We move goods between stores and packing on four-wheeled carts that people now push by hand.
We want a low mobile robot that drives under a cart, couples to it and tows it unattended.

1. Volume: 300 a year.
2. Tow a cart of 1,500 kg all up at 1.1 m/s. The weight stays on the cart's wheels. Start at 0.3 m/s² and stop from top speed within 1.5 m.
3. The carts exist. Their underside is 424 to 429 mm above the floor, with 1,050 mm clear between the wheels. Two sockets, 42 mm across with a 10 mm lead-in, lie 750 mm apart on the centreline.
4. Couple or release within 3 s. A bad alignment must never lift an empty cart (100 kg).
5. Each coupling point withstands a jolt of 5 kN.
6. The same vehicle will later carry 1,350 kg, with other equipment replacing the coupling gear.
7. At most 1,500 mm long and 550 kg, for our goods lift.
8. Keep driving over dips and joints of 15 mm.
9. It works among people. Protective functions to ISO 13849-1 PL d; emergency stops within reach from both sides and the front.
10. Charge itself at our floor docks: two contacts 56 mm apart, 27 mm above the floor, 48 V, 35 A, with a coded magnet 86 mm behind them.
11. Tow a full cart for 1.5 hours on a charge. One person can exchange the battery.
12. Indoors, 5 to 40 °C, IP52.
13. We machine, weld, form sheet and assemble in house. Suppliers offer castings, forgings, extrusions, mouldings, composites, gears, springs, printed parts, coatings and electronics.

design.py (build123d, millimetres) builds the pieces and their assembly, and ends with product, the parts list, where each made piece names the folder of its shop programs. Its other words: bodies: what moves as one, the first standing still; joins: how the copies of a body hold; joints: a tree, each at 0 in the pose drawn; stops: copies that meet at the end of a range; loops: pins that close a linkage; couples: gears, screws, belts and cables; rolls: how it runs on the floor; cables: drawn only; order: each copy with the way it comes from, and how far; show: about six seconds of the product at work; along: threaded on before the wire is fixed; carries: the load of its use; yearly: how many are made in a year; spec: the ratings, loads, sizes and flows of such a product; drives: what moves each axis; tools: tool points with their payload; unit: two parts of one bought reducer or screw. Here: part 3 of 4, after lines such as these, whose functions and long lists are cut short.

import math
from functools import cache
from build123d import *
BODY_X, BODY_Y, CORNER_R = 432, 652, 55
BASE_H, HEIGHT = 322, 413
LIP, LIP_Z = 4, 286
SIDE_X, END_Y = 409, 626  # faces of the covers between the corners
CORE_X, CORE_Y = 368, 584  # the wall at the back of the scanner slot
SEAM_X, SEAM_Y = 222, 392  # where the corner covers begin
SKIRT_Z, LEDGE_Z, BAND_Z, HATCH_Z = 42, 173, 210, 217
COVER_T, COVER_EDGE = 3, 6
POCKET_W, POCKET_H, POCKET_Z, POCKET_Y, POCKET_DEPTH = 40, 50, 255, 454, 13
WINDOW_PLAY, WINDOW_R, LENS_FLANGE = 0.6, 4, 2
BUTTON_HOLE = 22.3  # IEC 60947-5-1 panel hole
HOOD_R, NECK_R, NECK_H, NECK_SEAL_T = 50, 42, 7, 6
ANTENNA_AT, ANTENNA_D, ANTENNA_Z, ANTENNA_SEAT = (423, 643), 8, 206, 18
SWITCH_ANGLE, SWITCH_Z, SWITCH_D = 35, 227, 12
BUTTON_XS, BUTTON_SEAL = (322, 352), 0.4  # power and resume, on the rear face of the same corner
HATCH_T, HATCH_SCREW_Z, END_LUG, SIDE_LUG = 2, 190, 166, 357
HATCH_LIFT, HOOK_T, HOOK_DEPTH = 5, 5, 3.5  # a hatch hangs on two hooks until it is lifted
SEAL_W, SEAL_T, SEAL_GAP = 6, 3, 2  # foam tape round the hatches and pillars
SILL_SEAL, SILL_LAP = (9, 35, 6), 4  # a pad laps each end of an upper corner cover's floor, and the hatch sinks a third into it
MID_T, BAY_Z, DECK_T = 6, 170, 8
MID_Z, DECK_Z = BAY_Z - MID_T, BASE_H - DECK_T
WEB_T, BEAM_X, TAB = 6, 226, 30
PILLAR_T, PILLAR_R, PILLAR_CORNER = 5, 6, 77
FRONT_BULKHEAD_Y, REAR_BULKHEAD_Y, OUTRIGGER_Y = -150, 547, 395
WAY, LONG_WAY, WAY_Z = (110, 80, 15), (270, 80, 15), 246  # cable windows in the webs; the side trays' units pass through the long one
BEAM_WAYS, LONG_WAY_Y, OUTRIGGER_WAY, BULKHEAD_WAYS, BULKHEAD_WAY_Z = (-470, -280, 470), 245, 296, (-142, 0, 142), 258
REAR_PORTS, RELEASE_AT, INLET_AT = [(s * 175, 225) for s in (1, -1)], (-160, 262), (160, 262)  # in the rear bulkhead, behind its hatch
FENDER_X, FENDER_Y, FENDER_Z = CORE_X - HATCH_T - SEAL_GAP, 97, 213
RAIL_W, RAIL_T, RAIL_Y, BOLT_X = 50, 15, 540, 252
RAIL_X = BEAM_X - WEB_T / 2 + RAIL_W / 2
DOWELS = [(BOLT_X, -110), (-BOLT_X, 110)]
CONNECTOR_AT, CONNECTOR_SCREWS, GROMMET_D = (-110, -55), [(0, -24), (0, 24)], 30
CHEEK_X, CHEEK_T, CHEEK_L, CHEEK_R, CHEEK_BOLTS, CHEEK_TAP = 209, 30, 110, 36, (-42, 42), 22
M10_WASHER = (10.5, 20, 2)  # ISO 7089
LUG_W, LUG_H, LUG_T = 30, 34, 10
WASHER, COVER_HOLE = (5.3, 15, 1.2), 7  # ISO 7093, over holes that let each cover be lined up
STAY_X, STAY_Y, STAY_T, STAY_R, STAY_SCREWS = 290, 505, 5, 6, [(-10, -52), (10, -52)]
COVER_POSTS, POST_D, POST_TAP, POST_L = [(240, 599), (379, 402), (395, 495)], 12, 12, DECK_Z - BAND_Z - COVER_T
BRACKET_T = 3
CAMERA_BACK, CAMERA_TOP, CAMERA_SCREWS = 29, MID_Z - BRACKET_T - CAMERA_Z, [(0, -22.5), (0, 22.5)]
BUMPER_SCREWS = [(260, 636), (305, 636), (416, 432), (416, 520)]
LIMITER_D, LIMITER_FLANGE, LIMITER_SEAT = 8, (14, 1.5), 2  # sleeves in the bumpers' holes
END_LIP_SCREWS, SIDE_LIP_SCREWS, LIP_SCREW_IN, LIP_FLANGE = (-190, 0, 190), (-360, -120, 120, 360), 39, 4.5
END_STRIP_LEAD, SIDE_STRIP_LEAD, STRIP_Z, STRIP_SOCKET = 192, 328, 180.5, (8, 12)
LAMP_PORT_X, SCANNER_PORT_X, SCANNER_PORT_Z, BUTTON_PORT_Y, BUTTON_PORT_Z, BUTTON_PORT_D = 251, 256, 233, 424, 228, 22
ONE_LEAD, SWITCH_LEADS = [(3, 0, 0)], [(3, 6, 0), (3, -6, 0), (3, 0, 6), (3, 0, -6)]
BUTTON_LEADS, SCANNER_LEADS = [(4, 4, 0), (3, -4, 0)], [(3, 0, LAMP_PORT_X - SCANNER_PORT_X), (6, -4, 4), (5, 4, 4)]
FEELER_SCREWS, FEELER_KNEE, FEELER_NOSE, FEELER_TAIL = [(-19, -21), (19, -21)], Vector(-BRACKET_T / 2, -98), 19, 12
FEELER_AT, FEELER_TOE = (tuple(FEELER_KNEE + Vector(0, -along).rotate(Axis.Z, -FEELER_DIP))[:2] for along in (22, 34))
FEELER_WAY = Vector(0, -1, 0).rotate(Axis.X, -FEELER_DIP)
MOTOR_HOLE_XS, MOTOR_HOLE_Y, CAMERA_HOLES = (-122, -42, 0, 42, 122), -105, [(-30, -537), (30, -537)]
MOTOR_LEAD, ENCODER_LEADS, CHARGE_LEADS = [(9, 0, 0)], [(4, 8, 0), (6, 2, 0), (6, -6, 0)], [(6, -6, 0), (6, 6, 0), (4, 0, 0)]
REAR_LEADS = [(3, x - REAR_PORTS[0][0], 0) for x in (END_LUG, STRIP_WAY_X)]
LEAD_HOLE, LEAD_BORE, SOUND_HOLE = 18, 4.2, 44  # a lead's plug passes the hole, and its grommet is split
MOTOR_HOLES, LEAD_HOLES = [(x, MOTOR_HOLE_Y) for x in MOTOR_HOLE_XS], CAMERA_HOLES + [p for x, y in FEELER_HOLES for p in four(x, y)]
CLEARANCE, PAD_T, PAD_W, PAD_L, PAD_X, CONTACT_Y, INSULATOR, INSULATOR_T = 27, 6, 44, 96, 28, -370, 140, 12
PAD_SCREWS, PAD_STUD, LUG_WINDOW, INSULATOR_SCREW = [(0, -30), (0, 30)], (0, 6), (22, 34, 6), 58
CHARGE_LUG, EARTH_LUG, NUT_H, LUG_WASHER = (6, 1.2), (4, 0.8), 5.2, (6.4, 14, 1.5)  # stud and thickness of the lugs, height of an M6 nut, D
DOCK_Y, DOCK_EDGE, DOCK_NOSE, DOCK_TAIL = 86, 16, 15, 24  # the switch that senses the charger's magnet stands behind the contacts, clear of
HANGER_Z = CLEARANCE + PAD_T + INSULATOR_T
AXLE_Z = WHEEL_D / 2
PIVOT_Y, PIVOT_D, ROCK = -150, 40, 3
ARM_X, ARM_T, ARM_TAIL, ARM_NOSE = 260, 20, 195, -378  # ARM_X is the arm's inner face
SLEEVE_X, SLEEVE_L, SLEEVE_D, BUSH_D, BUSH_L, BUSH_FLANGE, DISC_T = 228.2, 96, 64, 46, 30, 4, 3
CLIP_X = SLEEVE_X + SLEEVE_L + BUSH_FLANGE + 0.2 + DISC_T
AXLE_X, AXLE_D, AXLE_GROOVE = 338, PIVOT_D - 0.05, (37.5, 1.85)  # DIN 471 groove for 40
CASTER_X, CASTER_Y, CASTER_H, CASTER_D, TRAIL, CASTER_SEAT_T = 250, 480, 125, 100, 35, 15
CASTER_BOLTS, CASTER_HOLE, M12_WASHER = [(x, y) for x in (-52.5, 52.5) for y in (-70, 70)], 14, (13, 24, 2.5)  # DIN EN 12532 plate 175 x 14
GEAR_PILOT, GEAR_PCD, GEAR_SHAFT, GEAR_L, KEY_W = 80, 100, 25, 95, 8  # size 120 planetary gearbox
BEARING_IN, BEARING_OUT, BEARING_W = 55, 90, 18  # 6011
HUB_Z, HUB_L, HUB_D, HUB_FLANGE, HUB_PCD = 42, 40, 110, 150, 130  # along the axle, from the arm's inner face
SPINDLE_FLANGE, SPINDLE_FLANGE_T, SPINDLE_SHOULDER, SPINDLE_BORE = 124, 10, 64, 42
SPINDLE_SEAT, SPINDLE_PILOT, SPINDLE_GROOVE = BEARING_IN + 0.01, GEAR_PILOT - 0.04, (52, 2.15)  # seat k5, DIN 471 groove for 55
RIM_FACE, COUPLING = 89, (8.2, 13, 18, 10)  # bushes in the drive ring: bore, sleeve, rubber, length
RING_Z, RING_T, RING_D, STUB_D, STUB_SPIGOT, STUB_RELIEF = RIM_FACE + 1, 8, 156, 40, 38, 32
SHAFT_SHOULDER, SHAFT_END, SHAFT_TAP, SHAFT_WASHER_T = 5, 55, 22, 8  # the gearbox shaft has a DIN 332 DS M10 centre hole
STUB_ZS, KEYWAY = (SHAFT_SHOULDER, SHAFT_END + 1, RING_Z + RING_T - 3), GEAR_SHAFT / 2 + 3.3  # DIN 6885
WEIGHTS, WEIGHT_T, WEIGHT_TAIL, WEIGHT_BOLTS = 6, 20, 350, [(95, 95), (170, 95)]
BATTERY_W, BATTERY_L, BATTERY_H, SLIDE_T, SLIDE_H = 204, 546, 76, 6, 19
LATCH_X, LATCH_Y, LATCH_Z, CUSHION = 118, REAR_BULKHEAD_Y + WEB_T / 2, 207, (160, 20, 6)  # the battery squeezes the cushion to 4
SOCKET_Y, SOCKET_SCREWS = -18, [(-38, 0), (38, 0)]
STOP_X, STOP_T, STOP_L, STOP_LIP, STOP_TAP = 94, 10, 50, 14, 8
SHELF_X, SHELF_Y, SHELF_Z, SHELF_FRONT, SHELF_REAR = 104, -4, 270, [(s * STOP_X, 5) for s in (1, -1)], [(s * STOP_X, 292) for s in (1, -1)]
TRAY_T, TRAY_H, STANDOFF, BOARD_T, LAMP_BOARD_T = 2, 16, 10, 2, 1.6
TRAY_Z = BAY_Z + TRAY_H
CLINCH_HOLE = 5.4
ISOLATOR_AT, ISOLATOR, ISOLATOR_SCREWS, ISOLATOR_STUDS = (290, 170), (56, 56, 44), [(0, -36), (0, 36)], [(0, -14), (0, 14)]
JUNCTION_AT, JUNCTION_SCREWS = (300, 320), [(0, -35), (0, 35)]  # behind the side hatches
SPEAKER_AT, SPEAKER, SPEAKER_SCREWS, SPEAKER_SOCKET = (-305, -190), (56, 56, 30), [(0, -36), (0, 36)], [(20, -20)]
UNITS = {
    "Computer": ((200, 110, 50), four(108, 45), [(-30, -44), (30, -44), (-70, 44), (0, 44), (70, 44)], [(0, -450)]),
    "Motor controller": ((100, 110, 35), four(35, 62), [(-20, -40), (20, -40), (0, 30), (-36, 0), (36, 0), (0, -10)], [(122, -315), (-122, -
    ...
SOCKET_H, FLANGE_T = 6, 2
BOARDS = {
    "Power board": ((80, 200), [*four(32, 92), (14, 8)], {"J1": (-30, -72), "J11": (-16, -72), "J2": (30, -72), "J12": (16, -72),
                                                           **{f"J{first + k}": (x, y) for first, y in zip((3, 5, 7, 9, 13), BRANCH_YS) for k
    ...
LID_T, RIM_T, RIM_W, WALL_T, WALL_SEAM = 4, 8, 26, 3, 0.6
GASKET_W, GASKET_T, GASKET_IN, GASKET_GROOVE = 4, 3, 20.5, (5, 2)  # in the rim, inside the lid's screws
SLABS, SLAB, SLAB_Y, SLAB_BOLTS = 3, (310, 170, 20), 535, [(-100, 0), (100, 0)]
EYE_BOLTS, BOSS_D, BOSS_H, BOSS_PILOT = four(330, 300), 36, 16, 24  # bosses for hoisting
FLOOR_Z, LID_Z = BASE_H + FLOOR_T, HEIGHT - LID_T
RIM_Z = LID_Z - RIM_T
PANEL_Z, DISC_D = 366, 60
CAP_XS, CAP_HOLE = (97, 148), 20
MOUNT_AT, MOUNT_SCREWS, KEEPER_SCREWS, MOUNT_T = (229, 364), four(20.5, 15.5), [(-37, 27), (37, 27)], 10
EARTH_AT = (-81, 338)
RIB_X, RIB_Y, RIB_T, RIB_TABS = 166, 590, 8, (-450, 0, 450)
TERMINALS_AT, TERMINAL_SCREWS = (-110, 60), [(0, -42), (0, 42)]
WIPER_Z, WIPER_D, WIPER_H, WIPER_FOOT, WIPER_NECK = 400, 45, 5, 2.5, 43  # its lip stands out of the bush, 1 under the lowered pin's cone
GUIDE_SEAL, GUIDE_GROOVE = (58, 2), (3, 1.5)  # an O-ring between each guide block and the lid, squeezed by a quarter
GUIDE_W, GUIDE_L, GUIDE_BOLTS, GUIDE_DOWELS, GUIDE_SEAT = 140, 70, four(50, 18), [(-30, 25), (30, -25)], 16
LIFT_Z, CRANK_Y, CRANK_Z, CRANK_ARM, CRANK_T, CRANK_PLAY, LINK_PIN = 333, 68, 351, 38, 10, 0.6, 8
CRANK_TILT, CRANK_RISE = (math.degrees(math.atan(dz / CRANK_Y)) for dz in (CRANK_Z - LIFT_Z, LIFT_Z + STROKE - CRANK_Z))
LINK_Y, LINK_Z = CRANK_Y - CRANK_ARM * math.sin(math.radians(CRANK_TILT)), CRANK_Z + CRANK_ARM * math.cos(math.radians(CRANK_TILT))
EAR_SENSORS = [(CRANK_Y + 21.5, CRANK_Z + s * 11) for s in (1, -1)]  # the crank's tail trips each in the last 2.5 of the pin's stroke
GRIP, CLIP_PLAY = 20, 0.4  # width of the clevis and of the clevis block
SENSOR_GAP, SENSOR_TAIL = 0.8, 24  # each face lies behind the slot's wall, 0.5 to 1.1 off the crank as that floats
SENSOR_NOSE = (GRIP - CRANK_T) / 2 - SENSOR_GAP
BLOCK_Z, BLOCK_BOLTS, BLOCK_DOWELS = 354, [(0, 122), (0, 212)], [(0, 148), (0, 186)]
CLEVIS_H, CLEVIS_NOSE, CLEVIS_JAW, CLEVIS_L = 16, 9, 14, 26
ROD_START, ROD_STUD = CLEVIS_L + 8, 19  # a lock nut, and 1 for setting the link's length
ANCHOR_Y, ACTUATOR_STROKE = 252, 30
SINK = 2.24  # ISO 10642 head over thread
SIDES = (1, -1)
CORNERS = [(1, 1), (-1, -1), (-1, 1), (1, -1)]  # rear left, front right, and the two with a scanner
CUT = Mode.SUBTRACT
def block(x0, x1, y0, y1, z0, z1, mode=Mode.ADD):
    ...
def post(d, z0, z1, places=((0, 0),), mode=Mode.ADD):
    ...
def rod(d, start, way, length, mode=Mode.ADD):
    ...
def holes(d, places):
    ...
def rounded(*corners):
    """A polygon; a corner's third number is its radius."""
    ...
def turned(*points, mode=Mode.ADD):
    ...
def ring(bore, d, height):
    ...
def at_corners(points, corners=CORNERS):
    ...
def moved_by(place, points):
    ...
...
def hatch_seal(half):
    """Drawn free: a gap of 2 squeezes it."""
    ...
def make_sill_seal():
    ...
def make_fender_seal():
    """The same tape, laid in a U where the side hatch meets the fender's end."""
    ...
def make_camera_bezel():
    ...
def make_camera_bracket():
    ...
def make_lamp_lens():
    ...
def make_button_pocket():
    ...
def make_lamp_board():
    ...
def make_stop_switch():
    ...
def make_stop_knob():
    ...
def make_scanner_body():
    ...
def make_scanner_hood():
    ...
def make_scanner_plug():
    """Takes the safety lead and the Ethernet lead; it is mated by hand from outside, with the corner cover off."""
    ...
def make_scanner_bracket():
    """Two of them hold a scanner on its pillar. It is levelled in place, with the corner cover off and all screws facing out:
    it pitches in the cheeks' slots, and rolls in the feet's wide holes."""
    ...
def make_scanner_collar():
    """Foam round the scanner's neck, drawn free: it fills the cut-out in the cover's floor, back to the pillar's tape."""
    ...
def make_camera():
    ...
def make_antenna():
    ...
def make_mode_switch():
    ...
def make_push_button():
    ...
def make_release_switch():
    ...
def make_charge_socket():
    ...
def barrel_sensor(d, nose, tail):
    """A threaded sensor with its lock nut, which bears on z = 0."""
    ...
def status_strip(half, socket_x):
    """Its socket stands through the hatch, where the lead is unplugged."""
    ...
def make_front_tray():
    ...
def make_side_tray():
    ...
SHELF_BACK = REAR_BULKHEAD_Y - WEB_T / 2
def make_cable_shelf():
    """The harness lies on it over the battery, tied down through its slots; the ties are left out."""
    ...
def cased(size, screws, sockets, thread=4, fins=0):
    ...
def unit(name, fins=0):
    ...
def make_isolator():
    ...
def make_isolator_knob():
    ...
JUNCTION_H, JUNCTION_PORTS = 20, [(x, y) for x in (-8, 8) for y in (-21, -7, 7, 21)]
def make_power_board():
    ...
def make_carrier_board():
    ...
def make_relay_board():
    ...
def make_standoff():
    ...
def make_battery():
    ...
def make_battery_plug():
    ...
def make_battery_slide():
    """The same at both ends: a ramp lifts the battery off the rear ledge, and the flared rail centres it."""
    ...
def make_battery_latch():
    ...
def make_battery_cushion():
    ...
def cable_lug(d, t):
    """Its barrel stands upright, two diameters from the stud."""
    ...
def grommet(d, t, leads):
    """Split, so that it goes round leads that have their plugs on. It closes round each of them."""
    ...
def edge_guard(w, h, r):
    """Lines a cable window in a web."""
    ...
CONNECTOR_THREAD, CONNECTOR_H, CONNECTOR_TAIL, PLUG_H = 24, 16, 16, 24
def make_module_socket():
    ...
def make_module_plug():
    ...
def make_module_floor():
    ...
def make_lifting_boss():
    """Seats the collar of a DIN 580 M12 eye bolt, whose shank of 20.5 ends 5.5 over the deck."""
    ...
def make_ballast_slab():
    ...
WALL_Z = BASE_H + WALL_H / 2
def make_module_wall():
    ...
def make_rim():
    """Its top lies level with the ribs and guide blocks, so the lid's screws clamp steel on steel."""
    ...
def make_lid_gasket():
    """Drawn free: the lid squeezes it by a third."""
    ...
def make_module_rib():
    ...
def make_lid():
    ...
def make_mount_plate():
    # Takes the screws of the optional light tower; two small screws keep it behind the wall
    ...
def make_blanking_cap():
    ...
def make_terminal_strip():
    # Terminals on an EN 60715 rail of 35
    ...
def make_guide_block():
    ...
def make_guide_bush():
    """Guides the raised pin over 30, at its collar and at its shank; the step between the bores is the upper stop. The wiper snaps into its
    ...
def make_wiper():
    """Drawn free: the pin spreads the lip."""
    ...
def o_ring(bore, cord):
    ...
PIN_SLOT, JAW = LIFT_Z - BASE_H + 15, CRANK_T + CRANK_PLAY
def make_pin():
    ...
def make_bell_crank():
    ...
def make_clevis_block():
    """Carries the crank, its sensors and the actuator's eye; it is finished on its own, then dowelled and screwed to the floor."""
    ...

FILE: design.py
def make_clevis():
    """Its pin lies on the origin."""
    with BuildPart() as part:
        block(-GRIP / 2, GRIP / 2, -CLEVIS_H / 2, CLEVIS_H / 2, -CLEVIS_NOSE, CLEVIS_L)
        block(-JAW / 2, JAW / 2, -CLEVIS_H, CLEVIS_H, -CLEVIS_NOSE, CLEVIS_JAW, CUT)
        holes(8, [(0, 0)])
        rod(LINK_PIN, (-20, 0, 0), (1, 0, 0), 40, CUT)
    return part.part


ROD_Y = LINK_Y + ROD_START  # the shoulder of the actuator's rod
CASE_Y = ROD_Y + ACTUATOR_STROKE + 5


def make_actuator_rod():
    with BuildPart() as part:
        post(8, -ROD_STUD, 0)
        post(20, 0, 100)
        post(24, 92, 100)
    return part.part


def make_actuator_case():
    """Its origin is that of the rod; the motor lies beside the tube."""
    nose, eye = CASE_Y - ROD_Y, ANCHOR_Y - ROD_Y
    with BuildPart() as part:
        post(32, nose, eye - 28)
        post(34, nose + 10, eye - 28, [(38, 0)])
        with BuildSketch(Plane.XY.offset(eye - 44)):
            with Locations((19, 0)):
                SlotOverall(74, 36)
        extrude(amount=22)
        extrude(Plane.YZ * rounded((-10, eye - 24), (10, eye - 24), (10, eye + 10, 9), (-10, eye + 10, 9)), amount=CRANK_T / 2, both=True)
        post(20.1, nose, 92, mode=CUT)
        post(24.1, 92, 100 + ACTUATOR_STROKE, mode=CUT)
        rod(LINK_PIN, (-20, 0, eye), (1, 0, 0), 40, CUT)
    return part.part


def make_clevis_pin():
    """Groove for a DIN 6799 clip of 6."""
    r, z = LINK_PIN / 2 - 0.02, -GRIP - CLIP_PLAY
    with BuildPart() as part:
        turned((0, 2.5), (6, 2.5), (6, 0), (r, 0), (r, z), (3, z), (3, z - 0.75), (r, z - 0.75), (r, z - 2.2), (r - 0.6, z - 2.8), (0, z - 2.8))
    return part.part


# ---- Standard parts
def screw(name):
    standard, size = name.split(" M")
    d, length = map(float, size.split("x"))
    r, tip = d / 2, min(0.6, 0.12 * d)
    shank = [(0, -length), (r - tip, -length), (r, tip - length)]
    with BuildPart() as part:
        if standard == "ISO4762":
            head, top = {3: 2.75, 4: 3.5, 5: 4.25, 6: 5, 8: 6.5, 10: 8, 12: 9}[d], d
            turned(*shank, (r, 0), (head, 0), (head, 0.9 * d), (head - 0.1 * d, d), (0, d))
        elif standard == "ISO7380":
            head, top = {3: 2.85, 4: 3.8, 5: 4.75, 6: 5.25, 8: 7}[d], 0.55 * d
            turned(*shank, (r, 0), (head, 0), (head, 0.08 * d), (0.75 * head, 0.42 * d, 0.6 * d), (0.45 * head, top), (0, top))
        elif standard == "ISO10642":
            top = 0
            turned(*shank, (r, r - SINK * r), (SINK * r, 0), (0, 0))
        else:
            top = 0
            turned(*shank, (r, 0), (0, 0))
        with BuildSketch(Plane.XY.offset(top)):
            RegularPolygon({"ISO4762": 0.4, "ISO4026": 0.25}.get(standard, 0.31) * d, 6, major_radius=False)
        extrude(amount=-0.4 * d, mode=CUT)
    return part.part


def dowel(d, length):
    with BuildPart() as part:
        post(d, 0, length)
        chamfer(part.edges().filter_by(GeomType.CIRCLE), d / 10)
    return part.part


def nut(d, flats, height):
    with BuildPart() as part:
        with BuildSketch():
            RegularPolygon(flats / 2, 6, major_radius=False)
            Circle(d / 2, mode=CUT)
        extrude(amount=height)
    return part.part


def lock_nut(d, flats, height, top):
    with BuildPart() as part:
        add(nut(d, flats, height))
        post(0.94 * flats, height, top)
        holes(d, [(0, 0)])
    return part.part


def make_clinch_nut():
    with BuildPart() as part:
        post(7.9, 0, 2)
        post(CLINCH_HOLE, -0.9, 0)
        holes(4, [(0, 0)])
    return part.part


def clip(groove, d, t, mouth):
    with BuildPart() as part:
        add(ring(groove, d, t))
        block(0, d, -mouth / 2, mouth / 2, 0, t, CUT)
    return part.part


# ---- Where the copies go
def lengthwise(x, t):
    """For a plate drawn in y and z, with its middle at x."""
    return Plane.YZ.offset(x - t / 2).location


def crosswise(y, t):
    """For a plate drawn in x and z, with its middle at y."""
    return Plane.XZ.offset(-y - t / 2).location


def down(points, z):
    return [Pos(x, y, z) for x, y in points]


def up(points, z):
    return [Pos(x, y, z) * Rot(180, 0, 0) for x, y in points]


def within(frames, *places):
    return [frame * place for frame in frames for place in places]


def on_pivot(x, way=1):
    return [facing((s * x, PIVOT_Y, AXLE_Z), (s * way, 0, 0)) for s in SIDES]


def on_link(along):
    return within(PINS, Pos(0, LINK_Y + along, LINK_Z) * Rot(-90, 0, 0))


def on_front(points, y):
    return [Pos(x, y, z) * Rot(90, 0, 0) for x, z in points]


SCANNER_SEATS = within(SCANNERS, *[place * Pos(0, 0, BRACKET_T) for place in SCANNER_SCREWS])
FOOT_SEATS = within(ENDS, *[place * Pos(0, 0, BRACKET_T) for place in FOOT_SCREWS])
PIVOTS = [(CRANK_Y, CRANK_Z), (LINK_Y, LINK_Z), (ANCHOR_Y, LINK_Z)]
POCKET_FLOORS = within(POCKETS, Pos(0, 0, 2.5 - POCKET_DEPTH))
PANEL = on_front([(0, PANEL_Z)], -BODY_Y)
STOP_BUTTONS = POCKET_FLOORS + within(PANEL, Pos(0, 0, 1))
BEARINGS = within(AXLES, Pos(0, 0, HUB_Z), Pos(0, 0, HUB_Z + HUB_L - BEARING_W))
STANDOFFS = [Pos(*p, BOARDS[name][3][2] - STANDOFF) for name in BOARDS for p in board_screws(name)]
FEELER = facing(Vector(0, *FEELER_AT) + FEELER_WAY * BRACKET_T / 2, FEELER_WAY)
REAR_PANEL = [facing((x, LATCH_Y, z), (0, 1, 0)) for x, z in (RELEASE_AT, INLET_AT)]
BEAMS, FRONT_BULKHEAD, REAR_BULKHEAD = [lengthwise(s * BEAM_X, WEB_T) for s in SIDES], crosswise(FRONT_BULKHEAD_Y, WEB_T), crosswise(REAR_BULKHEAD_Y, WEB_T)
OUTRIGGERS = within(ENDS, *[crosswise(s * OUTRIGGER_Y, WEB_T) for s in SIDES])
COUPLINGS = within(AXLES, *down(WHEEL_BOLTS, RIM_FACE))
SILL_IN, SILL_OUT = SILL_LAP - SILL_SEAL[0] / 2, SEAL_GAP + SILL_SEAL[1] / 2
SILLS = [place for sx, sy in CORNERS for place in (Pos(sx * (SEAM_X + SILL_IN), sy * (CORE_Y + SILL_OUT)), Pos(sx * (CORE_X + SILL_OUT), sy * (SEAM_Y + SILL_IN)) * Rot(0, 0, 90))]
SLAB_TOP = FLOOR_Z + SLABS * SLAB[2]


def seal_places(turns, face, wall):
    """One tape behind a hatch's top edge, and one under its status strip."""
    return within(turns, Pos(0, face - HATCH_T, LIP_Z - HATCH_LIFT - SEAL_W - 0.5) * Rot(90, 0, 0), Pos(0, wall, LEDGE_Z + SEAL_GAP - SEAL_T))


PLACES = {
    "Mid plate": [Pos(0, 0, MID_Z)],
    "Beam": BEAMS,
    "Top rail": [turn * Pos(RAIL_X, 0, DECK_Z - RAIL_T) for turn in ENDS],
    "Front bulkhead": [FRONT_BULKHEAD],
    "Rear bulkhead": [REAR_BULKHEAD],
    "Outrigger": OUTRIGGERS,
    "Corner pillar": ENDS,
    "Scanner pillar": ENDS,
    "Fender": within(ENDS, Pos(FENDER_X - FENDER_L / 2, 0)),
    "Gearbox cap": within(ENDS, Pos(BEAM_X - WEB_T / 2, 0, BAY_Z)),
    "Battery stop": [lengthwise(s * STOP_X, STOP_T) for s in SIDES],
    "Pivot cheek": [Pos(s * CHEEK_X, PIVOT_Y, AXLE_Z) * turn * lengthwise(0, CHEEK_T) for s, turn in zip(SIDES, ENDS[::-1])],
    "Axle washer": down(AXLE_BOLTS, BAY_Z),
    "Axle bolt": down(AXLE_BOLTS, BAY_Z + M10_WASHER[2]),
    "Hatch lug": within(LUGS, Rot(90, 0, 0)),

    "Caster post": within(CASTERS[2:], *down(CASTER_BOLTS, CASTER_H)),
    "Contact hanger": [Pos(0, CONTACT_Y)],
    "Contact insulator": [Pos(0, CONTACT_Y, CLEARANCE + PAD_T)],
    "Charging contact": up([(s * PAD_X, CONTACT_Y) for s in SIDES], CLEARANCE + PAD_T),
    "Contact screw": up(CONTACT_SCREWS, CLEARANCE),
    "Lug screw": up(LUG_SCREWS, CLEARANCE),
    "Lug washer": down(LUG_SCREWS, CLEARANCE + PAD_T + CHARGE_LUG[1]),
    "Contact nut": down(CONTACT_SCREWS, HANGER_Z) + down(LUG_SCREWS, CLEARANCE + PAD_T + CHARGE_LUG[1] + LUG_WASHER[2]),
    "Charge lug": within(down(LUG_SCREWS, CLEARANCE + PAD_T), Rot(0, 0, 180)),
    "Dock switch": [Pos(0, CONTACT_Y + DOCK_Y, HANGER_Z)],
    "Insulator screw": up(INSULATOR_SCREWS, CLEARANCE + PAD_T),
    "Insulator nut": down(INSULATOR_SCREWS, HANGER_Z + BRACKET_T),
    "Cover stay": STAYS,
    "Stay screw": up(STAY_TAPS, MID_Z - STAY_T),
    "Sensor bracket": FEELERS,
    "Proximity sensor": within(FEELERS, FEELER),
    "Bracket screw": up(BRACKET_SCREWS, MID_Z - BRACKET_T),
    "Cross axle": on_pivot(0)[:1],
    "Axle set screw": up([(s * CHEEK_X, PIVOT_Y) for s in SIDES], AXLE_Z - CHEEK_R),
    "Spacer disc": on_pivot(CLIP_X - DISC_T),
    "Axle circlip": on_pivot(CLIP_X),
    "Bogie arm": [lengthwise(s * (ARM_X + ARM_T / 2), ARM_T) for s in SIDES],
    "Pivot sleeve": on_pivot(SLEEVE_X),
    "Pivot bush": [p for pair in zip(on_pivot(SLEEVE_X - BUSH_FLANGE), on_pivot(SLEEVE_X + SLEEVE_L + BUSH_FLANGE, -1)) for p in pair],
    "Caster seat": [CASTERS[0] * Pos(0, 0, CASTER_H), CASTERS[1] * Pos(0, 0, CASTER_H + CASTER_SEAT_T) * Rot(0, 180, 0)],
    "Traction weight": [lengthwise(s * (ARM_X - (k + 0.5) * WEIGHT_T), WEIGHT_T) for s in SIDES for k in range(WEIGHTS)],
    "Weight bolt": [facing((s * (ARM_X - WEIGHTS * WEIGHT_T), y, z), (-s, 0, 0)) for s in SIDES for y, z in WEIGHT_BOLTS],
    **dict.fromkeys(["Gearbox case", "Gearbox output", "Gearbox input", "Key", "Motor stator", "Motor rotor", "Brake body", "Brake disc", "Encoder case", "Encoder disc",
                     "Spindle", "Drive stub", "Wheel rim", "Wheel tyre"], AXLES),
    "Gearbox bolt": within(AXLES, *down(GEAR_BOLTS, ARM_T + SPINDLE_FLANGE_T)),
    "Motor bolt": within(AXLES, *up(MOTOR_BOLTS, -GEAR_L - 10)),
    "Hub": within(AXLES, Pos(0, 0, HUB_Z)),
    "Bearing inner": BEARINGS,
    "Bearing outer": BEARINGS,
    "Bearing spacer": within(AXLES, Pos(0, 0, HUB_Z + BEARING_W)),
    "Spindle circlip": within(AXLES, Pos(0, 0, HUB_Z + HUB_L)),
    "Drive ring": within(AXLES, Pos(0, 0, RING_Z)),
    "Shaft washer": within(AXLES, Pos(0, 0, STUB_ZS[1])),
    "Shaft screw": within(AXLES, Pos(0, 0, STUB_ZS[1] + SHAFT_WASHER_T)),
    "Coupling sleeve": COUPLINGS,
    "Coupling rubber": COUPLINGS,
    "Wheel screw": within(COUPLINGS, Pos(0, 0, COUPLING[3])),
    "Caster plate": CASTERS,
    "Caster fork": CASTERS,
    "Caster wheels": within(CASTERS, Pos(0, TRAIL, CASTER_D / 2) * Rot(0, 90, 0)),
    "Caster washer": within(CASTERS, *up(CASTER_BOLTS, CASTER_H - 6)),
    "Caster bolt": within(CASTERS, *up(CASTER_BOLTS, CASTER_H - 6 - M12_WASHER[2])),
    "Front tray": [FRONT_TRAY],
    "Side tray": SIDE_TRAYS,
    "Clinch nut": up(moved_by(FRONT_TRAY, FRONT_TRAY_NUTS) + [p for place in SIDE_TRAYS for p in moved_by(place, SIDE_TRAY_NUTS)], TRAY_Z - TRAY_T),
    "Tray screw": down(TRAY_SCREWS + BOX_SCREWS, BAY_Z + TRAY_T),
    "Cable shelf": [Pos()],
    "Shelf screw": down(SHELF_FRONT, SHELF_Z) + on_front(SHELF_REAR, SHELF_BACK - TRAY_T),
    "Speaker": down([SPEAKER_AT], BAY_Z),
    "Release switch": REAR_PANEL[:1],
    "Charge socket": REAR_PANEL[1:],
    **{name: down(UNITS[name][3], TRAY_Z) for name in UNITS},
    "Unit screw": down(unit_screws(*UNITS), TRAY_Z + FLANGE_T) + down(shifted(TERMINAL_SCREWS, TERMINALS_AT), FLOOR_Z + FLANGE_T),
    **{name: [Pos(*BOARDS[name][3])] for name in BOARDS},
    "Standoff": STANDOFFS,
    "Board screw": within(STANDOFFS, Pos(0, 0, STANDOFF + BOARD_T)),
    "Junction box": down(at_corners([JUNCTION_AT]), BAY_Z),
    **dict.fromkeys(["Isolator", "Isolator knob"], down([ISOLATOR_AT], BAY_Z)),
    "Battery slide": SLIDES,
    "Slide screw": down(BATTERY_SCREWS, BAY_Z + SLIDE_H),
    "Battery plug": [Pos(0, SOCKET_Y, BAY_Z)],
    "Battery": [Pos(0, 0, BAY_Z + SLIDE_T)],
    "Battery latch": on_front([(0, LATCH_Z)], LATCH_Y + WEB_T),
    "Battery cushion": on_front([(0, LATCH_Z)], LATCH_Y),
    "Latch screw": [facing((s * LATCH_X, LATCH_Y + WEB_T, LATCH_Z), (0, 1, 0)) for s in SIDES],
    "Lower corner": ENDS,
    "Lower scanner corner": ENDS,
    "Rear cover": ENDS[:1],
    "Front cover": ENDS[1:],
    "Side cover": FLANKS,
    "Camera bezel": [Pos(0, COVER_T - END_Y) * Rot(90, 0, 0)],
    "Camera bracket": CAMERAS,
    "Camera": CAMERAS,
    "Camera screw": within(CAMERAS, *up(CAMERA_SCREWS, -CAMERA_BACK - BRACKET_T)),
    "Cover washer": down(LEDGE_SCREWS, LEDGE_Z),
    "Cover screw": down(LEDGE_SCREWS, LEDGE_Z + WASHER[2]),
    "Deck": [Pos(0, 0, DECK_Z)],
    "Deck screw": down(DECK_SCREWS, BASE_H),
    "Deck dowel": down(DOWELS, DECK_Z),
    "Module socket": down([CONNECTOR_AT], BASE_H),
    "Socket screw": down(shifted(CONNECTOR_SCREWS, CONNECTOR_AT), BASE_H + FLANGE_T),
    "Module plug": down([CONNECTOR_AT], BASE_H + CONNECTOR_H),
    "Edge guard": within(BEAMS, *[Pos(y, WAY_Z) for y in BEAM_WAYS]) + within([FRONT_BULKHEAD], *[Pos(x, BULKHEAD_WAY_Z) for x in BULKHEAD_WAYS]) + within(OUTRIGGERS, Pos(OUTRIGGER_WAY, WAY_Z)),
    "Long edge guard": within(BEAMS, Pos(LONG_WAY_Y, WAY_Z)),
    "Strip grommet": [REAR_BULKHEAD * Pos(*REAR_PORTS[0])],
    "Rear grommet": [REAR_BULKHEAD * Pos(*REAR_PORTS[1]) * Rot(0, 0, 180)],
    "Motor grommet": down(MOTOR_HOLES[::4], MID_Z),
    "Encoder grommet": [Pos(*MOTOR_HOLES[1], MID_Z) * Rot(0, 0, 180), Pos(*MOTOR_HOLES[3], MID_Z)],
    "Charge grommet": [Pos(*MOTOR_HOLES[2], MID_Z)],
    "Lead grommet": down(LEAD_HOLES, MID_Z),
    "Pillar grommet": SLANT_PORTS[:1],
    "Antenna grommet": SLANT_PORTS[1:],
    "Lamp grommet": LAMP_PORTS,
    "Scanner grommet": SCANNER_PORTS,
    "Button grommet": BUTTON_PORTS,
    "Pillar seal": within([Pos(0, 0, BAND_Z + SEAL_W / 2)], *ENDS, Rot(0, 180, 0), Rot(180, 0, 0)),
    "End lip": within(ENDS, Pos(0, BODY_Y, LIP_Z)),
    "Side lip": within(FLANKS, Pos(0, BODY_X, LIP_Z)),
    "Lip screw": up(LIP_SCREWS, DECK_Z - LIP_FLANGE),
    "Antenna bumper": within(ENDS, Pos(0, 0, LIP_Z)),
    "Scanner bumper": within(ENDS, Pos(0, 0, LIP_Z)),
    "Bumper sleeve": down(at_corners(BUMPER_SCREWS), LIP_Z),
    "Bumper screw": up(at_corners(BUMPER_SCREWS), LIP_Z + LIMITER_SEAT - LIMITER_FLANGE[1]),
    "Antenna": down(at_corners([ANTENNA_AT], CORNERS[:2]), 0),
    "Scanner body": SCANNERS,
    "Scanner hood": SCANNERS,
    "Scanner collar": within(SCANNERS, Pos(0, 0, BAND_Z + NECK_H - NECK_SEAL_T)),
    "Scanner bracket": within(ENDS, *CRADLES),
    "Scanner washer": SCANNER_SEATS,
    "Scanner screw": within(SCANNER_SEATS, Pos(0, 0, WASHER[2])),
    "Foot washer": FOOT_SEATS,
    "Foot screw": within(FOOT_SEATS, Pos(0, 0, WASHER[2])),
    "Scanner plug": within(SCANNERS, SCANNER_SOCKET),
    "Post top screw": down(at_corners(COVER_POSTS), BASE_H),
    "Cover post": down(at_corners(COVER_POSTS), BAND_Z + COVER_T),
    "Post washer": up(at_corners(COVER_POSTS), BAND_Z),
    "Post screw": up(at_corners(COVER_POSTS), BAND_Z - WASHER[2]),
    "Upper switch corner": ENDS[:1],
    "Upper corner": ENDS[1:],
    "Upper scanner corner": ENDS,
    "Sill seal": within(SILLS, Pos(0, 0, BAND_Z + COVER_T)),
    "Lamp lens": LAMPS,
    "Lamp board": within(LAMPS, Pos(0, 0, -LENS_FLANGE - LAMP_BOARD_T)),
    "Button pocket": POCKETS,
    "Stop switch": STOP_BUTTONS,
    "Stop knob": STOP_BUTTONS,
    "Stop nut": within(POCKET_FLOORS, Pos(0, 0, -2.5 - 5)) + within(PANEL, Pos(0, 0, -WALL_T - 5)) + within(REAR_PANEL, Pos(0, 0, -WEB_T - 5)),
    "Mode switch": [SWITCH],
    "Push button": BUTTONS,
    "Switch nut": [SWITCH * Pos(0, 0, -COVER_T - 4.1), *within(BUTTONS, Pos(0, 0, -BUTTON_SEAL - COVER_T - 3))],
    "End hatch": ENDS,
    "Side hatch": FLANKS,
    "Hatch hook": within(LUGS, Pos(0, 0, LUG_H) * lengthwise(0, HOOK_T)),
    "End hatch seal": seal_places(ENDS, END_Y, CORE_Y),
    "Side hatch seal": seal_places(FLANKS, SIDE_X, CORE_X),
    "Fender seal": within(ENDS, Pos(CORE_X - HATCH_T - SEAL_T / 2, 0)),
    "End status strip": within(ENDS, Pos(0, CORE_Y, STRIP_Z)),
    "Side status strip": within(FLANKS, Pos(0, CORE_X, STRIP_Z)),
    "Hatch screw": within(LUGS, Pos(0, HATCH_T, HATCH_SCREW_Z - BAY_Z) * Rot(-90, 0, 0)),
    "Module floor": [Pos(0, 0, BASE_H)],
    "Module wall": [Pos(0, 0, WALL_Z)],
    "Rim": [Pos(0, 0, RIM_Z)],
    "Module rib": [lengthwise(s * RIB_X, RIB_T) for s in SIDES],
    "Lifting boss": down(EYE_BOLTS, FLOOR_Z),
    "Module bolt": down(MODULE_BOLTS, FLOOR_Z),
    "Ballast slab": [Pos(0, SLAB_Y, FLOOR_Z + k * SLAB[2]) for k in range(SLABS)],
    "Slab washer": down(SLAB_TAPS, SLAB_TOP),
    "Slab bolt": down(SLAB_TAPS, SLAB_TOP + M12_WASHER[2]),
    "Lid gasket": [Pos(0, 0, LID_Z - GASKET_GROOVE[1])],
    "Lid": [Pos(0, 0, LID_Z)],
    "Lid screw": down(LID_SCREWS, HEIGHT),
    "Stop disc": PANEL,
    "Blanking cap": on_front([(x, PANEL_Z) for x in CAP_XS], -BODY_Y),
    "Mount plate": on_front([MOUNT_AT], WALL_T + MOUNT_T - BODY_Y),
    "Keeper screw": on_front(shifted(KEEPER_SCREWS, MOUNT_AT), -BODY_Y),
    "Mount screw": on_front(shifted(MOUNT_SCREWS, MOUNT_AT), -BODY_Y),
    "Earth screw": on_front([EARTH_AT], -BODY_Y),
    "Earth lug": [facing((EARTH_AT[0], WALL_T - BODY_Y, EARTH_AT[1]), (0, 1, 0), (-1, 0, 0))],
    "Earth nut": [facing((EARTH_AT[0], WALL_T + EARTH_LUG[1] - BODY_Y, EARTH_AT[1]), (0, 1, 0), (-1, 0, 0))],
    "Terminal strip": down([TERMINALS_AT], FLOOR_Z),
    "Guide block": within(PINS, Pos(0, 0, FLOOR_Z)),
    "Guide bush": within(PINS, Pos(0, 0, FLOOR_Z)),
    "Wiper": within(PINS, Pos(0, 0, WIPER_Z)),
    "Guide seal": within(PINS, Pos(0, 0, LID_Z - GUIDE_GROOVE[1] + GUIDE_SEAL[1] / 2)),
    "Guide bolt": down(GUIDE_TAPS, LID_Z - GUIDE_SEAT),
    "Guide dowel": down(GUIDE_PEGS, BASE_H + 1),
    "Block dowel": down(BLOCK_PEGS, BASE_H + 1),
    "Pin": within(PINS, Pos(0, 0, BASE_H)),
    "Lift dowel": within(PINS, Pos(-20, 0, LIFT_Z) * Rot(0, 90, 0)),
    "Bell crank": within(PINS, Pos(0, CRANK_Y, CRANK_Z) * Rot(CRANK_TILT, 0, 0) * lengthwise(0, CRANK_T)),
    "Clevis block": within(PINS, lengthwise(0, GRIP)),
    "Block bolt": down(BLOCK_TAPS, BLOCK_Z),
    "Pin sensor": within(PINS, *[facing((s * GRIP / 2, y, z), (s, 0, 0)) for s, (y, z) in zip(SIDES, EAR_SENSORS)]),
    "Clevis pin": within(PINS, *[facing((GRIP / 2, y, z), (1, 0, 0)) for y, z in PIVOTS]),
    "Pin clip": within(PINS, *[facing((-GRIP / 2 - CLIP_PLAY - 0.02, y, z), (-1, 0, 0), (0, 0, -1)) for y, z in PIVOTS]),
    "Clevis": on_link(0),
    "Draw nut": on_link(CLEVIS_L),
    "Actuator rod": on_link(ROD_START),
    "Actuator case": on_link(ROD_START),
}

# Screws in tapped metal are set with a medium thread locker
SCREWS = {
    "Contact screw": "ISO10642 M6x25", "Lug screw": "ISO10642 M6x16", "Insulator screw": "ISO7380 M6x25", "Stay screw": "ISO7380 M5x10", "Bracket screw": "ISO7380 M5x8", "Axle set screw": "ISO4026 M8x16",
    "Axle bolt": "ISO4762 M10x25", "Weight bolt": "ISO4762 M12x140", "Shelf screw": "ISO7380 M5x8", "Socket screw": "ISO4762 M4x8", "Shaft screw": "ISO4762 M10x25",
    "Gearbox bolt": "ISO4762 M10x45", "Motor bolt": "ISO4762 M8x25", "Wheel screw": "ISO7380 M8x55", "Caster bolt": "ISO4762 M12x25", "Tray screw": "ISO7380 M5x8",
    "Unit screw": "ISO4762 M4x8", "Board screw": "ISO7380 M4x8", "Slide screw": "ISO4762 M5x25", "Latch screw": "ISO4762 M6x12", "Camera screw": "ISO4762 M3x8",
    "Cover screw": "ISO7380 M5x10", "Deck screw": "ISO10642 M8x20", "Lip screw": "ISO7380 M5x12", "Bumper screw": "ISO7380 M5x35", "Scanner screw": "ISO7380 M5x12",
    "Foot screw": "ISO7380 M5x10", "Post top screw": "ISO10642 M5x16", "Post screw": "ISO7380 M5x12", "Hatch screw": "ISO7380 M6x12", "Module bolt": "ISO4762 M12x30", "Lid screw": "ISO10642 M5x12",
    "Mount screw": "ISO7380 M8x12", "Earth screw": "ISO7380 M4x8", "Guide bolt": "ISO4762 M8x70", "Block bolt": "ISO4762 M8x30", "Slab bolt": "ISO4762 M12x70", "Keeper screw": "ISO7380 M3x8",
}


def copies(name, piece=None):
    piece = piece or screw(SCREWS[name])
    return [place * piece for place in PLACES[name]]


if __name__ == "__main__":
    assembly = Compound(children=[
        *copies("Mid plate", make_mid_plate()),  # Mid plate
        *copies("Beam", make_beam()),  # Beam
        *copies("Top rail", make_top_rail()),  # Top rail
        *copies("Front bulkhead", make_front_bulkhead()),  # Front bulkhead
        *copies("Rear bulkhead", make_rear_bulkhead()),  # Rear bulkhead
        *copies("Outrigger", make_outrigger()),  # Outrigger
        *copies("Corner pillar", make_corner_pillar()),  # Corner pillar
        *copies("Scanner pillar", make_scanner_pillar()),  # Scanner pillar
        *copies("Fender", make_fender()),  # Fender
        *copies("Gearbox cap", make_gearbox_cap()),  # Gearbox cap
        *copies("Battery stop", make_battery_stop()),  # Battery stop
        *copies("Pivot cheek", make_pivot_cheek()),  # Pivot cheek
        *copies("Axle washer", ring(*M10_WASHER)),  # Axle washer
        *copies("Axle bolt"),  # Axle bolt
        *copies("Hatch lug", make_hatch_lug()),  # Hatch lug
        *copies("Caster post", make_caster_post()),  # Caster post
        *copies("Contact hanger", make_contact_hanger()),  # Contact hanger
        *copies("Contact insulator", make_contact_insulator()),  # Contact insulator
        *copies("Charging contact", make_charging_contact()),  # Charging contact
        *copies("Contact screw"),  # Contact screw
        *copies("Lug screw"),  # Lug screw
        *copies("Lug washer", ring(*LUG_WASHER)),  # Lug washer
        *copies("Contact nut", nut(6, 10, NUT_H)),  # Contact nut
        *copies("Charge lug", cable_lug(*CHARGE_LUG)),  # Charge lug
        *copies("Dock switch", barrel_sensor(12, DOCK_NOSE, DOCK_TAIL)),  # Dock switch
        *copies("Insulator screw"),  # Insulator screw
        *copies("Insulator nut", lock_nut(6, 10, NUT_H, 7)),  # Insulator nut
        *copies("Cover stay", make_cover_stay()),  # Cover stay
        *copies("Stay screw"),  # Stay screw
        *copies("Sensor bracket", make_sensor_bracket()),  # Sensor bracket
        *copies("Proximity sensor", barrel_sensor(12, FEELER_NOSE, FEELER_TAIL)),  # Proximity sensor
        *copies("Bracket screw"),  # Bracket screw
        *copies("Cross axle", make_cross_axle()),  # Cross axle
        *copies("Axle set screw"),  # Axle set screw
        *copies("Spacer disc", make_spacer_disc()),  # Spacer disc
        *copies("Axle circlip", clip(AXLE_GROOVE[0], 47, 1.75, 6)),  # Axle circlip
        *copies("Bogie arm", make_bogie_arm()),  # Bogie arm
        *copies("Pivot sleeve", make_pivot_sleeve()),  # Pivot sleeve
        *copies("Pivot bush", make_pivot_bush()),  # Pivot bush
        *copies("Caster seat", make_caster_seat()),  # Caster seat
        *copies("Traction weight", make_traction_weight()),  # Traction weight
        *copies("Weight bolt"),  # Weight bolt
        *copies("Gearbox case", make_gearbox_case()),  # Gearbox case
        *copies("Gearbox output", make_gearbox_output()),  # Gearbox output
        *copies("Gearbox input", make_gearbox_input()),  # Gearbox input
        *copies("Key", make_key()),  # Key
        *copies("Motor stator", make_motor_stator()),  # Motor stator
        *copies("Motor rotor", make_motor_rotor()),  # Motor rotor
        *copies("Brake body", make_brake_body()),  # Brake body
        *copies("Brake disc", make_brake_disc()),  # Brake disc
        *copies("Encoder case", make_encoder_case()),  # Encoder case
        *copies("Encoder disc", make_encoder_disc()),  # Encoder disc
        *copies("Spindle", make_spindle()),  # Spindle
        *copies("Drive stub", make_drive_stub()),  # Drive stub
        *copies("Wheel rim", make_wheel_rim()),  # Wheel rim
        *copies("Wheel tyre", make_wheel_tyre()),  # Wheel tyre
        *copies("Gearbox bolt"),  # Gearbox bolt
        *copies("Motor bolt"),  # Motor bolt
        *copies("Hub", make_hub()),  # Hub
        *copies("Bearing inner", make_bearing_inner()),  # Bearing inner
        *copies("Bearing outer", make_bearing_outer()),  # Bearing outer
        *copies("Bearing spacer", make_bearing_spacer()),  # Bearing spacer
        *copies("Spindle circlip", clip(SPINDLE_GROOVE[0], 63, 2, 8)),  # Spindle circlip
        *copies("Drive ring", make_drive_ring()),  # Drive ring
        *copies("Shaft washer", make_shaft_washer()),  # Shaft washer
        *copies("Shaft screw"),  # Shaft screw
        *copies("Coupling sleeve", make_coupling_sleeve()),  # Coupling sleeve
        *copies("Coupling rubber", make_coupling_rubber()),  # Coupling rubber
        *copies("Wheel screw"),  # Wheel screw
        *copies("Caster plate", make_caster_plate()),  # Caster plate
        *copies("Caster fork", make_caster_fork()),  # Caster fork
        *copies("Caster wheels", make_caster_wheels()),  # Caster wheels
        *copies("Caster washer", ring(*M12_WASHER)),  # Caster washer
        *copies("Caster bolt"),  # Caster bolt
        *copies("Front tray", make_front_tray()),  # Front tray
        *copies("Side tray", make_side_tray()),  # Side tray
        *copies("Clinch nut", make_clinch_nut()),  # Clinch nut
        *copies("Tray screw"),  # Tray screw
        *copies("Cable shelf", make_cable_shelf()),  # Cable shelf
        *copies("Shelf screw"),  # Shelf screw
        *copies("Release switch", make_release_switch()),  # Release switch
        *copies("Charge socket", make_charge_socket()),  # Charge socket
        *copies("Computer", unit("Computer", 16)),  # Computer
        *copies("Speaker", cased(SPEAKER, SPEAKER_SCREWS, SPEAKER_SOCKET, 5)),  # Speaker
        *copies("Motor controller", unit("Motor controller")),  # Motor controller
        *copies("Contactor", unit("Contactor")),  # Contactor
        *copies("Converter", unit("Converter")),  # Converter
        *copies("Router", unit("Router")),  # Router
        *copies("Safety controller", unit("Safety controller")),  # Safety controller
        *copies("Unit screw"),  # Unit screw
        *copies("Power board", make_power_board()),  # Power board
        *copies("Carrier board", make_carrier_board()),  # Carrier board
        *copies("Relay board", make_relay_board()),  # Relay board
        *copies("Standoff", make_standoff()),  # Standoff
        *copies("Board screw"),  # Board screw
        *copies("Junction box", cased((34, 56, JUNCTION_H), JUNCTION_SCREWS, JUNCTION_PORTS, 5)),  # Junction box
        *copies("Isolator", make_isolator()),  # Isolator
        *copies("Isolator knob", make_isolator_knob()),  # Isolator knob
        *copies("Battery slide", make_battery_slide()),  # Battery slide
        *copies("Slide screw"),  # Slide screw
        *copies("Battery plug", make_battery_plug()),  # Battery plug
        *copies("Battery", make_battery()),  # Battery
        *copies("Battery latch", make_battery_latch()),  # Battery latch
        *copies("Battery cushion", make_battery_cushion()),  # Battery cushion
        *copies("Latch screw"),  # Latch screw
        *copies("Lower corner", make_lower_corner()),  # Lower corner
        *copies("Lower scanner corner", make_lower_scanner_corner()),  # Lower scanner corner
        *copies("Rear cover", make_rear_cover()),  # Rear cover

        *copies("Front cover", make_front_cover()),  # Front cover
        *copies("Side cover", make_side_cover()),  # Side cover
        *copies("Camera bezel", make_camera_bezel()),  # Camera bezel
        *copies("Camera bracket", make_camera_bracket()),  # Camera bracket
        *copies("Camera", make_camera()),  # Camera
        *copies("Camera screw"),  # Camera screw
        *copies("Cover washer", ring(*WASHER)),  # Cover washer
        *copies("Cover screw"),  # Cover screw
        *copies("Deck", make_deck()),  # Deck
        *copies("Deck screw"),  # Deck screw
        *copies("Deck dowel", dowel(10, 16)),  # Deck dowel
        *copies("Module socket", make_module_socket()),  # Module socket
        *copies("Socket screw"),  # Socket screw
        *copies("Module plug", make_module_plug()),  # Module plug
        *copies("Edge guard", edge_guard(*WAY)),  # Edge guard
        *copies("Long edge guard", edge_guard(*LONG_WAY)),  # Long edge guard
        *copies("Strip grommet", grommet(GROMMET_D, WEB_T, REAR_LEADS)),  # Strip grommet
        *copies("Rear grommet", grommet(GROMMET_D, WEB_T, REAR_LEADS[:1])),  # Rear grommet
        *copies("Motor grommet", grommet(GROMMET_D, MID_T, MOTOR_LEAD)),  # Motor grommet
        *copies("Encoder grommet", grommet(GROMMET_D, MID_T, ENCODER_LEADS)),  # Encoder grommet
        *copies("Charge grommet", grommet(GROMMET_D, MID_T, CHARGE_LEADS)),  # Charge grommet
        *copies("Lead grommet", grommet(LEAD_HOLE, MID_T, [(LEAD_BORE, 0, 0)])),  # Lead grommet
        *copies("Pillar grommet", grommet(GROMMET_D, PILLAR_T, SWITCH_LEADS)),  # Pillar grommet
        *copies("Antenna grommet", grommet(GROMMET_D, PILLAR_T, ONE_LEAD)),  # Antenna grommet
        *copies("Lamp grommet", grommet(LEAD_HOLE, PILLAR_T, ONE_LEAD)),  # Lamp grommet
        *copies("Scanner grommet", grommet(GROMMET_D, PILLAR_T, SCANNER_LEADS)),  # Scanner grommet
        *copies("Button grommet", grommet(BUTTON_PORT_D, PILLAR_T, BUTTON_LEADS)),  # Button grommet
        *copies("Pillar seal", make_pillar_seal()),  # Pillar seal
        *copies("End lip", make_end_lip()),  # End lip
        *copies("Side lip", make_side_lip()),  # Side lip
        *copies("Lip screw"),  # Lip screw
        *copies("Antenna bumper", make_antenna_bumper()),  # Antenna bumper
        *copies("Scanner bumper", make_scanner_bumper()),  # Scanner bumper
        *copies("Bumper sleeve", make_bumper_sleeve()),  # Bumper sleeve
        *copies("Bumper screw"),  # Bumper screw
        *copies("Antenna", make_antenna()),  # Antenna
        *copies("Scanner body", make_scanner_body()),  # Scanner body
        *copies("Scanner hood", make_scanner_hood()),  # Scanner hood
        *copies("Scanner collar", make_scanner_collar()),  # Scanner collar
        *copies("Scanner bracket", make_scanner_bracket()),  # Scanner bracket
        *copies("Scanner washer", ring(*WASHER)),  # Scanner washer
        *copies("Scanner screw"),  # Scanner screw
        *copies("Foot washer", ring(*WASHER)),  # Foot washer
        *copies("Foot screw"),  # Foot screw
        *copies("Scanner plug", make_scanner_plug()),  # Scanner plug
        *copies("Post top screw"),  # Post top screw
        *copies("Cover post", make_cover_post()),  # Cover post
        *copies("Post washer", ring(*WASHER)),  # Post washer
        *copies("Post screw"),  # Post screw
        *copies("Upper switch corner", make_upper_switch_corner()),  # Upper switch corner
        *copies("Upper corner", make_upper_corner()),  # Upper corner
        *copies("Upper scanner corner", make_upper_scanner_corner()),  # Upper scanner corner
        *copies("Sill seal", make_sill_seal()),  # Sill seal
        *copies("Lamp lens", make_lamp_lens()),  # Lamp lens
        *copies("Lamp board", make_lamp_board()),  # Lamp board
        *copies("Button pocket", make_button_pocket()),  # Button pocket
        *copies("Stop switch", make_stop_switch()),  # Stop switch
        *copies("Stop knob", make_stop_knob()),  # Stop knob
        *copies("Stop nut", ring(22, 29, 5)),  # Stop nut
        *copies("Mode switch", make_mode_switch()),  # Mode switch
        *copies("Push button", make_push_button()),  # Push button
        *copies("Switch nut", nut(SWITCH_D, 14, 3)),  # Switch nut
        *copies("End hatch", make_end_hatch()),  # End hatch
        *copies("Side hatch", make_side_hatch()),  # Side hatch
        *copies("Hatch hook", make_hatch_hook()),  # Hatch hook
        *copies("End hatch seal", hatch_seal(SEAM_X)),  # End hatch seal
        *copies("Side hatch seal", hatch_seal(SEAM_Y)),  # Side hatch seal
        *copies("Fender seal", make_fender_seal()),  # Fender seal
        *copies("End status strip", status_strip(SEAM_X, END_STRIP_LEAD)),  # End status strip
        *copies("Side status strip", status_strip(SEAM_Y, SIDE_STRIP_LEAD)),  # Side status strip
        *copies("Hatch screw"),  # Hatch screw
        *copies("Module floor", make_module_floor()),  # Module floor
        *copies("Module wall", make_module_wall()),  # Module wall
        *copies("Rim", make_rim()),  # Rim
        *copies("Module rib", make_module_rib()),  # Module rib
        *copies("Lifting boss", make_lifting_boss()),  # Lifting boss
        *copies("Module bolt"),  # Module bolt
        *copies("Ballast slab", make_ballast_slab()),  # Ballast slab
        *copies("Slab washer", ring(*M12_WASHER)),  # Slab washer
        *copies("Slab bolt"),  # Slab bolt
        *copies("Lid gasket", make_lid_gasket()),  # Lid gasket
        *copies("Lid", make_lid()),  # Lid
        *copies("Lid screw"),  # Lid screw
        *copies("Stop disc", ring(BUTTON_HOLE, DISC_D, 1)),  # Stop disc
        *copies("Blanking cap", make_blanking_cap()),  # Blanking cap
        *copies("Mount plate", make_mount_plate()),  # Mount plate
        *copies("Keeper screw"),  # Keeper screw
        *copies("Mount screw"),  # Mount screw
        *copies("Earth screw"),  # Earth screw
        *copies("Earth lug", cable_lug(*EARTH_LUG)),  # Earth lug
        *copies("Earth nut", nut(4, 7, 3.2)),  # Earth nut
        *copies("Terminal strip", make_terminal_strip()),  # Terminal strip
        *copies("Guide block", make_guide_block()),  # Guide block
        *copies("Guide bush", make_guide_bush()),  # Guide bush
        *copies("Wiper", make_wiper()),  # Wiper
        *copies("Guide seal", o_ring(*GUIDE_SEAL)),  # Guide seal
        *copies("Guide bolt"),  # Guide bolt
        *copies("Guide dowel", dowel(8, 20)),  # Guide dowel
        *copies("Block dowel", dowel(8, 30)),  # Block dowel
        *copies("Pin", make_pin()),  # Pin
        *copies("Lift dowel", dowel(LINK_PIN, 40)),  # Lift dowel
        *copies("Bell crank", make_bell_crank()),  # Bell crank
        *copies("Clevis block", make_clevis_block()),  # Clevis block
        *copies("Block bolt"),  # Block bolt
        *copies("Pin sensor", barrel_sensor(8, SENSOR_NOSE, SENSOR_TAIL)),  # Pin sensor
        *copies("Clevis pin", make_clevis_pin()),  # Clevis pin
        *copies("Pin clip", clip(6, 12, 0.7, 5.3)),  # Pin clip
        *copies("Clevis", make_clevis()),  # Clevis
        *copies("Draw nut", nut(8, 13, 6.8)),  # Draw nut
        *copies("Actuator rod", make_actuator_rod()),  # Actuator rod
        *copies("Actuator case", make_actuator_case()),  # Actuator case
    ])


def every(*names):
    return [f"{name}-{k + 1}" for name in names for k in range(len(PLACES[name]))]


def share(k, parts, *names):
    """The k-th of so many equal shares of each piece's copies."""
    return [copy for name in names for size in [len(PLACES[name]) // parts] for copy in every(name)[k * size:(k + 1) * size]]


def half(k, *names):
    return share(k, 2, *names)


# ---- Cables
def lead(d, finish, *points):
    """A cable through these corners, bent to 3.6 diameters. A point is on the chassis unless it names a body."""
    bodies = [p[0] if isinstance(p, list) else "chassis" for p in points]
    spots = [Vector(p[1] if isinstance(p, list) else p) for p in points]
    ways = [(b - a).normalized() for a, b in zip(spots, spots[1:])]
    through = [(bodies[0], spots[0], ways[0])]
    for body, spot, before, after in zip(bodies[1:], spots[1:], ways, ways[1:]):
        back = 3.6 * d * math.tan(math.radians(before.get_angle(after)) / 2)
        through += [(body, spot - before * back, before), (body, spot + after * back, after)]
    through.append((bodies[-1], spots[-1], ways[-1]))
    through = [p for p, q in zip(through, [None, *through]) if not q or (p[1] - q[1]).length > 1]
    return {"d": d, "finish": finish, "through": [[body, [round(v, 2) for v in spot], [round(v, 4) for v in way]] for body, spot, way in through]}


def socket(name, k, copy=0):
    size, _, sockets, centres = UNITS[name]
    return (*shifted(sockets, centres[copy])[k], TRAY_Z + size[2] + SOCKET_H)


def plug(name, reference):
    x, y, z = BOARDS[name][3]
    return (*shifted([BOARDS[name][2][reference]], (x, y))[0], z + BOARD_T + (9.6 if name == "Power board" else 7.1))


def rise(a, z, *via):
    return [a, (a[0], a[1], z), *[(x, y, z) for x, y in via]]


def drop(b, z, *via):
    return rise(b, z, *via[::-1])[::-1]


def arch(a, b, z, *via):
    return rise(a, z, *via) + drop(b, z)


def past(x):
    """Straight through a window of the front bulkhead, toward the front."""
    return (x, FRONT_BULKHEAD_Y + 30), (x, FRONT_BULKHEAD_Y - 30)


def on_shelf(d, lane, y):
    """Forward along a lane of the cable shelf, from y."""
    return [(lane, y, SHELF_Z + d / 2), (lane, SHELF_Y - 12, SHELF_Z + d / 2)]


def to_front(d, lane, y):
    """And on through the front bulkhead: the inner lanes take its middle window, the outer ones those beside it."""
    window = lane if abs(lane) < WAY[0] / 2 - 5 else lane + math.copysign(84, lane)
    return on_shelf(d, lane, y) + [(*p, SHELF_Z + d / 2) for p in past(window)]


def over(a):
    """The height at which the lead of a socket beside the shelf clears those nearer to it."""
    return SHELF_Z + 10 + (abs(a[0]) - 150) / 2


def forward(d, finish, a, b, lane):
    return lead(d, finish, *rise(a, over(a)), *to_front(d, lane, a[1]), *drop(b, SHELF_Z + d / 2))


def safety(k):
    return socket("Safety controller", k)


RED, BLACK, ORANGE, GREY, YELLOW, GREEN, BLUE = (f"{colour} rubber" for colour in ("red", "black", "orange", "grey", "yellow", "green", "blue"))
HANDS, TIPS = ("left", "right"), ("front", "rear")
PLUG_Z, OVER_Z = BAY_Z + 42, SHELF_Z + 16  # the battery plug's top, and where leads cross the lanes


def power_cables():
    lug = lambda s: (s * PAD_X, CONTACT_Y + PAD_STUD[1] - 2 * CHARGE_LUG[0], CLEARANCE + PAD_T + 2 * CHARGE_LUG[0])
    stud = lambda k: plug("Power board", f"J{k}")
    inlet, outlet = [Vector(*p, BAY_Z + ISOLATOR[2] + SOCKET_H) for p in shifted(ISOLATOR_STUDS, ISOLATOR_AT)]
    yield lead(10, RED, *rise((-14, SOCKET_Y, PLUG_Z), OVER_Z + 10, (120, 100)), (200, 140, 268), *drop(tuple(inlet), 268))
    for k, s in enumerate(SIDES):
        yield lead(8, RED, *arch(tuple(outlet + (0, 4 * s)), stud((1, 11)[k]), 256 + 4 * s))
        yield lead(8, BLACK, *arch((14 - 4 * s, SOCKET_Y, PLUG_Z), stud((12, 2)[k]), OVER_Z))
    plus, minus, dock = ((x, MOTOR_HOLE_Y) for _, x, _ in CHARGE_LEADS)
    yield lead(6, RED, *rise(lug(-1), 138, plus), *drop(socket("Contactor", 1, 2), 266, plus))
    yield forward(6, RED, stud(3), socket("Contactor", 0, 2), 40)
    yield lead(6, BLACK, *rise(stud(4), over(stud(4))), *on_shelf(6, 47, stud(4)[1]), (*minus, 262), *drop(lug(1), 138, minus))
    yield forward(4, YELLOW, safety(9), socket("Contactor", 2, 2), -38)
    yield lead(4, YELLOW, *rise(safety(14), over(safety(14))), *on_shelf(4, -34, safety(14)[1]), (-34, -50, 254), (*dock, 254), *drop((0, CONTACT_Y + DOCK_Y, HANGER_Z + DOCK_TAIL), 138, dock))
    for pole, colour in enumerate((RED, BLACK)):
        x, y, z = (REAR_PANEL[1] * Pos(0, 0, -28)).position + (8 * pole - 4, 0)
        yield lead(4, colour, (x, y, z), *drop(stud(13 + pole), z, (x, y - 40)))
        for k, lane in enumerate((55, 23)):
            yield forward(8, colour, stud(5 + 2 * k + pole), socket("Motor controller", pole, k), lane + 9 * pole)
        yield lead(3, colour, *arch(stud(9 + pole), socket("Converter", 1 - pole), 246, (stud(9 + pole)[0] - 8, stud(13)[1])))
    yield forward(6, GREY, socket("Converter", 2), plug("Carrier board", "J1"), 6)


def drive_cables():
    brake, feedback, watch = (MOTOR_HOLE_XS[-2] + x for _, x, _ in ENCODER_LEADS)
    for k, s in enumerate(SIDES):
        bogie = f"{HANDS[k]} bogie"
        loop = lambda x, y, hole, z: [[bogie, (s * x, y, AXLE_Z)], [bogie, (s * x, MOTOR_HOLE_Y, AXLE_Z)], (s * hole, MOTOR_HOLE_Y, MID_Z - 12), (s * hole, MOTOR_HOLE_Y, z)]
        yield lead(9, ORANGE, *arch(socket("Motor controller", 2, k), socket("Contactor", 0, k), 280))
        yield lead(9, ORANGE, *loop(MOTOR_HOLE_XS[-1], -58, MOTOR_HOLE_XS[-1], 276), *drop(socket("Contactor", 1, k), 276))
        yield lead(4, BLACK, *loop(ARM_X + MOTOR_END - 20, -50, brake, 256), *drop(plug("Carrier board", f"J{2 + k}"), 256, (s * 46, FRONT_BULKHEAD_Y - 40)))
        yield lead(6, GREEN, *loop(ARM_X + ENCODER_OUTLETS[0], -41, feedback, 250), *drop(socket("Motor controller", 3 + k, k), 250, (s * feedback, FRONT_BULKHEAD_Y - 40)))
        yield lead(6, GREEN, *loop(ARM_X + ENCODER_OUTLETS[1], -41, watch, 258), *on_shelf(6, (-54, -61)[k], safety(6)[1])[::-1], *drop(safety(6 + k), over(safety(6 + k))))
        yield lead(4, GREY, *arch(socket("Motor controller", 4 - k, k), plug("Carrier board", f"J{8 + k}"), 258, (s * 122, -295)))
        yield forward(4, YELLOW, safety((10, 8)[k]), socket("Contactor", 2, k), (-43, -67)[k])
        yield forward(4, YELLOW, safety((11, 3)[k]), socket("Motor controller", 5, k), (-48, -72)[k])
    yield forward(4, YELLOW, safety(13), plug("Carrier board", "J13"), -30)
    x, y, z = (REAR_PANEL[0] * Pos(0, 0, -28)).position
    yield lead(4, BLACK, (x + 4, y, z + 4), (x + 4, y - 20, z + 4), (x + 4, y - 50, OVER_Z), *to_front(4, -5, y - 50), *drop(plug("Carrier board", "J14"), SHELF_Z + 2))
    yield lead(4, BLACK, (x + 4, y, z - 4), (x + 4, y - 70, z - 4), (x + 30, y - 90, 278), *to_front(4, -101, y - 120), *drop(plug("Carrier board", "J15"), OVER_Z, (-185, -215)))
    yield lead(4, YELLOW, (x - 4, y, z), *drop(safety(19), z, (x - 4, y - 40)))


def box_port(n):
    return (*shifted(JUNCTION_PORTS, JUNCTION_AT)[n], BAY_Z + JUNCTION_H + SOCKET_H)


def to_box(n, x, z):
    """From a corner's cell through the outrigger's window."""
    return drop(box_port(n), z, (x, OUTRIGGER_Y + 25), (x, OUTRIGGER_Y - 25))


def from_corner(d, side, y, lane, target):
    """Through a beam's window to a socket on the right tray: from the front along the lane, from the rear straight."""
    run = to_front(d, lane, target[1])[::-1] if y < 0 else [(side * 140, y, OVER_Z)]
    return [(side * (BEAM_X + 26), y, 268), (run[0][0] if y < 0 else side * (BEAM_X - 26), y, 268), *run, *drop(target, over(target))]


def threaded(place, hole, outside, inside):
    """Straight through a hole in a pillar's grommet."""
    return [tuple((place * Pos(*hole[1:], z)).position) for z in (-outside, inside)]
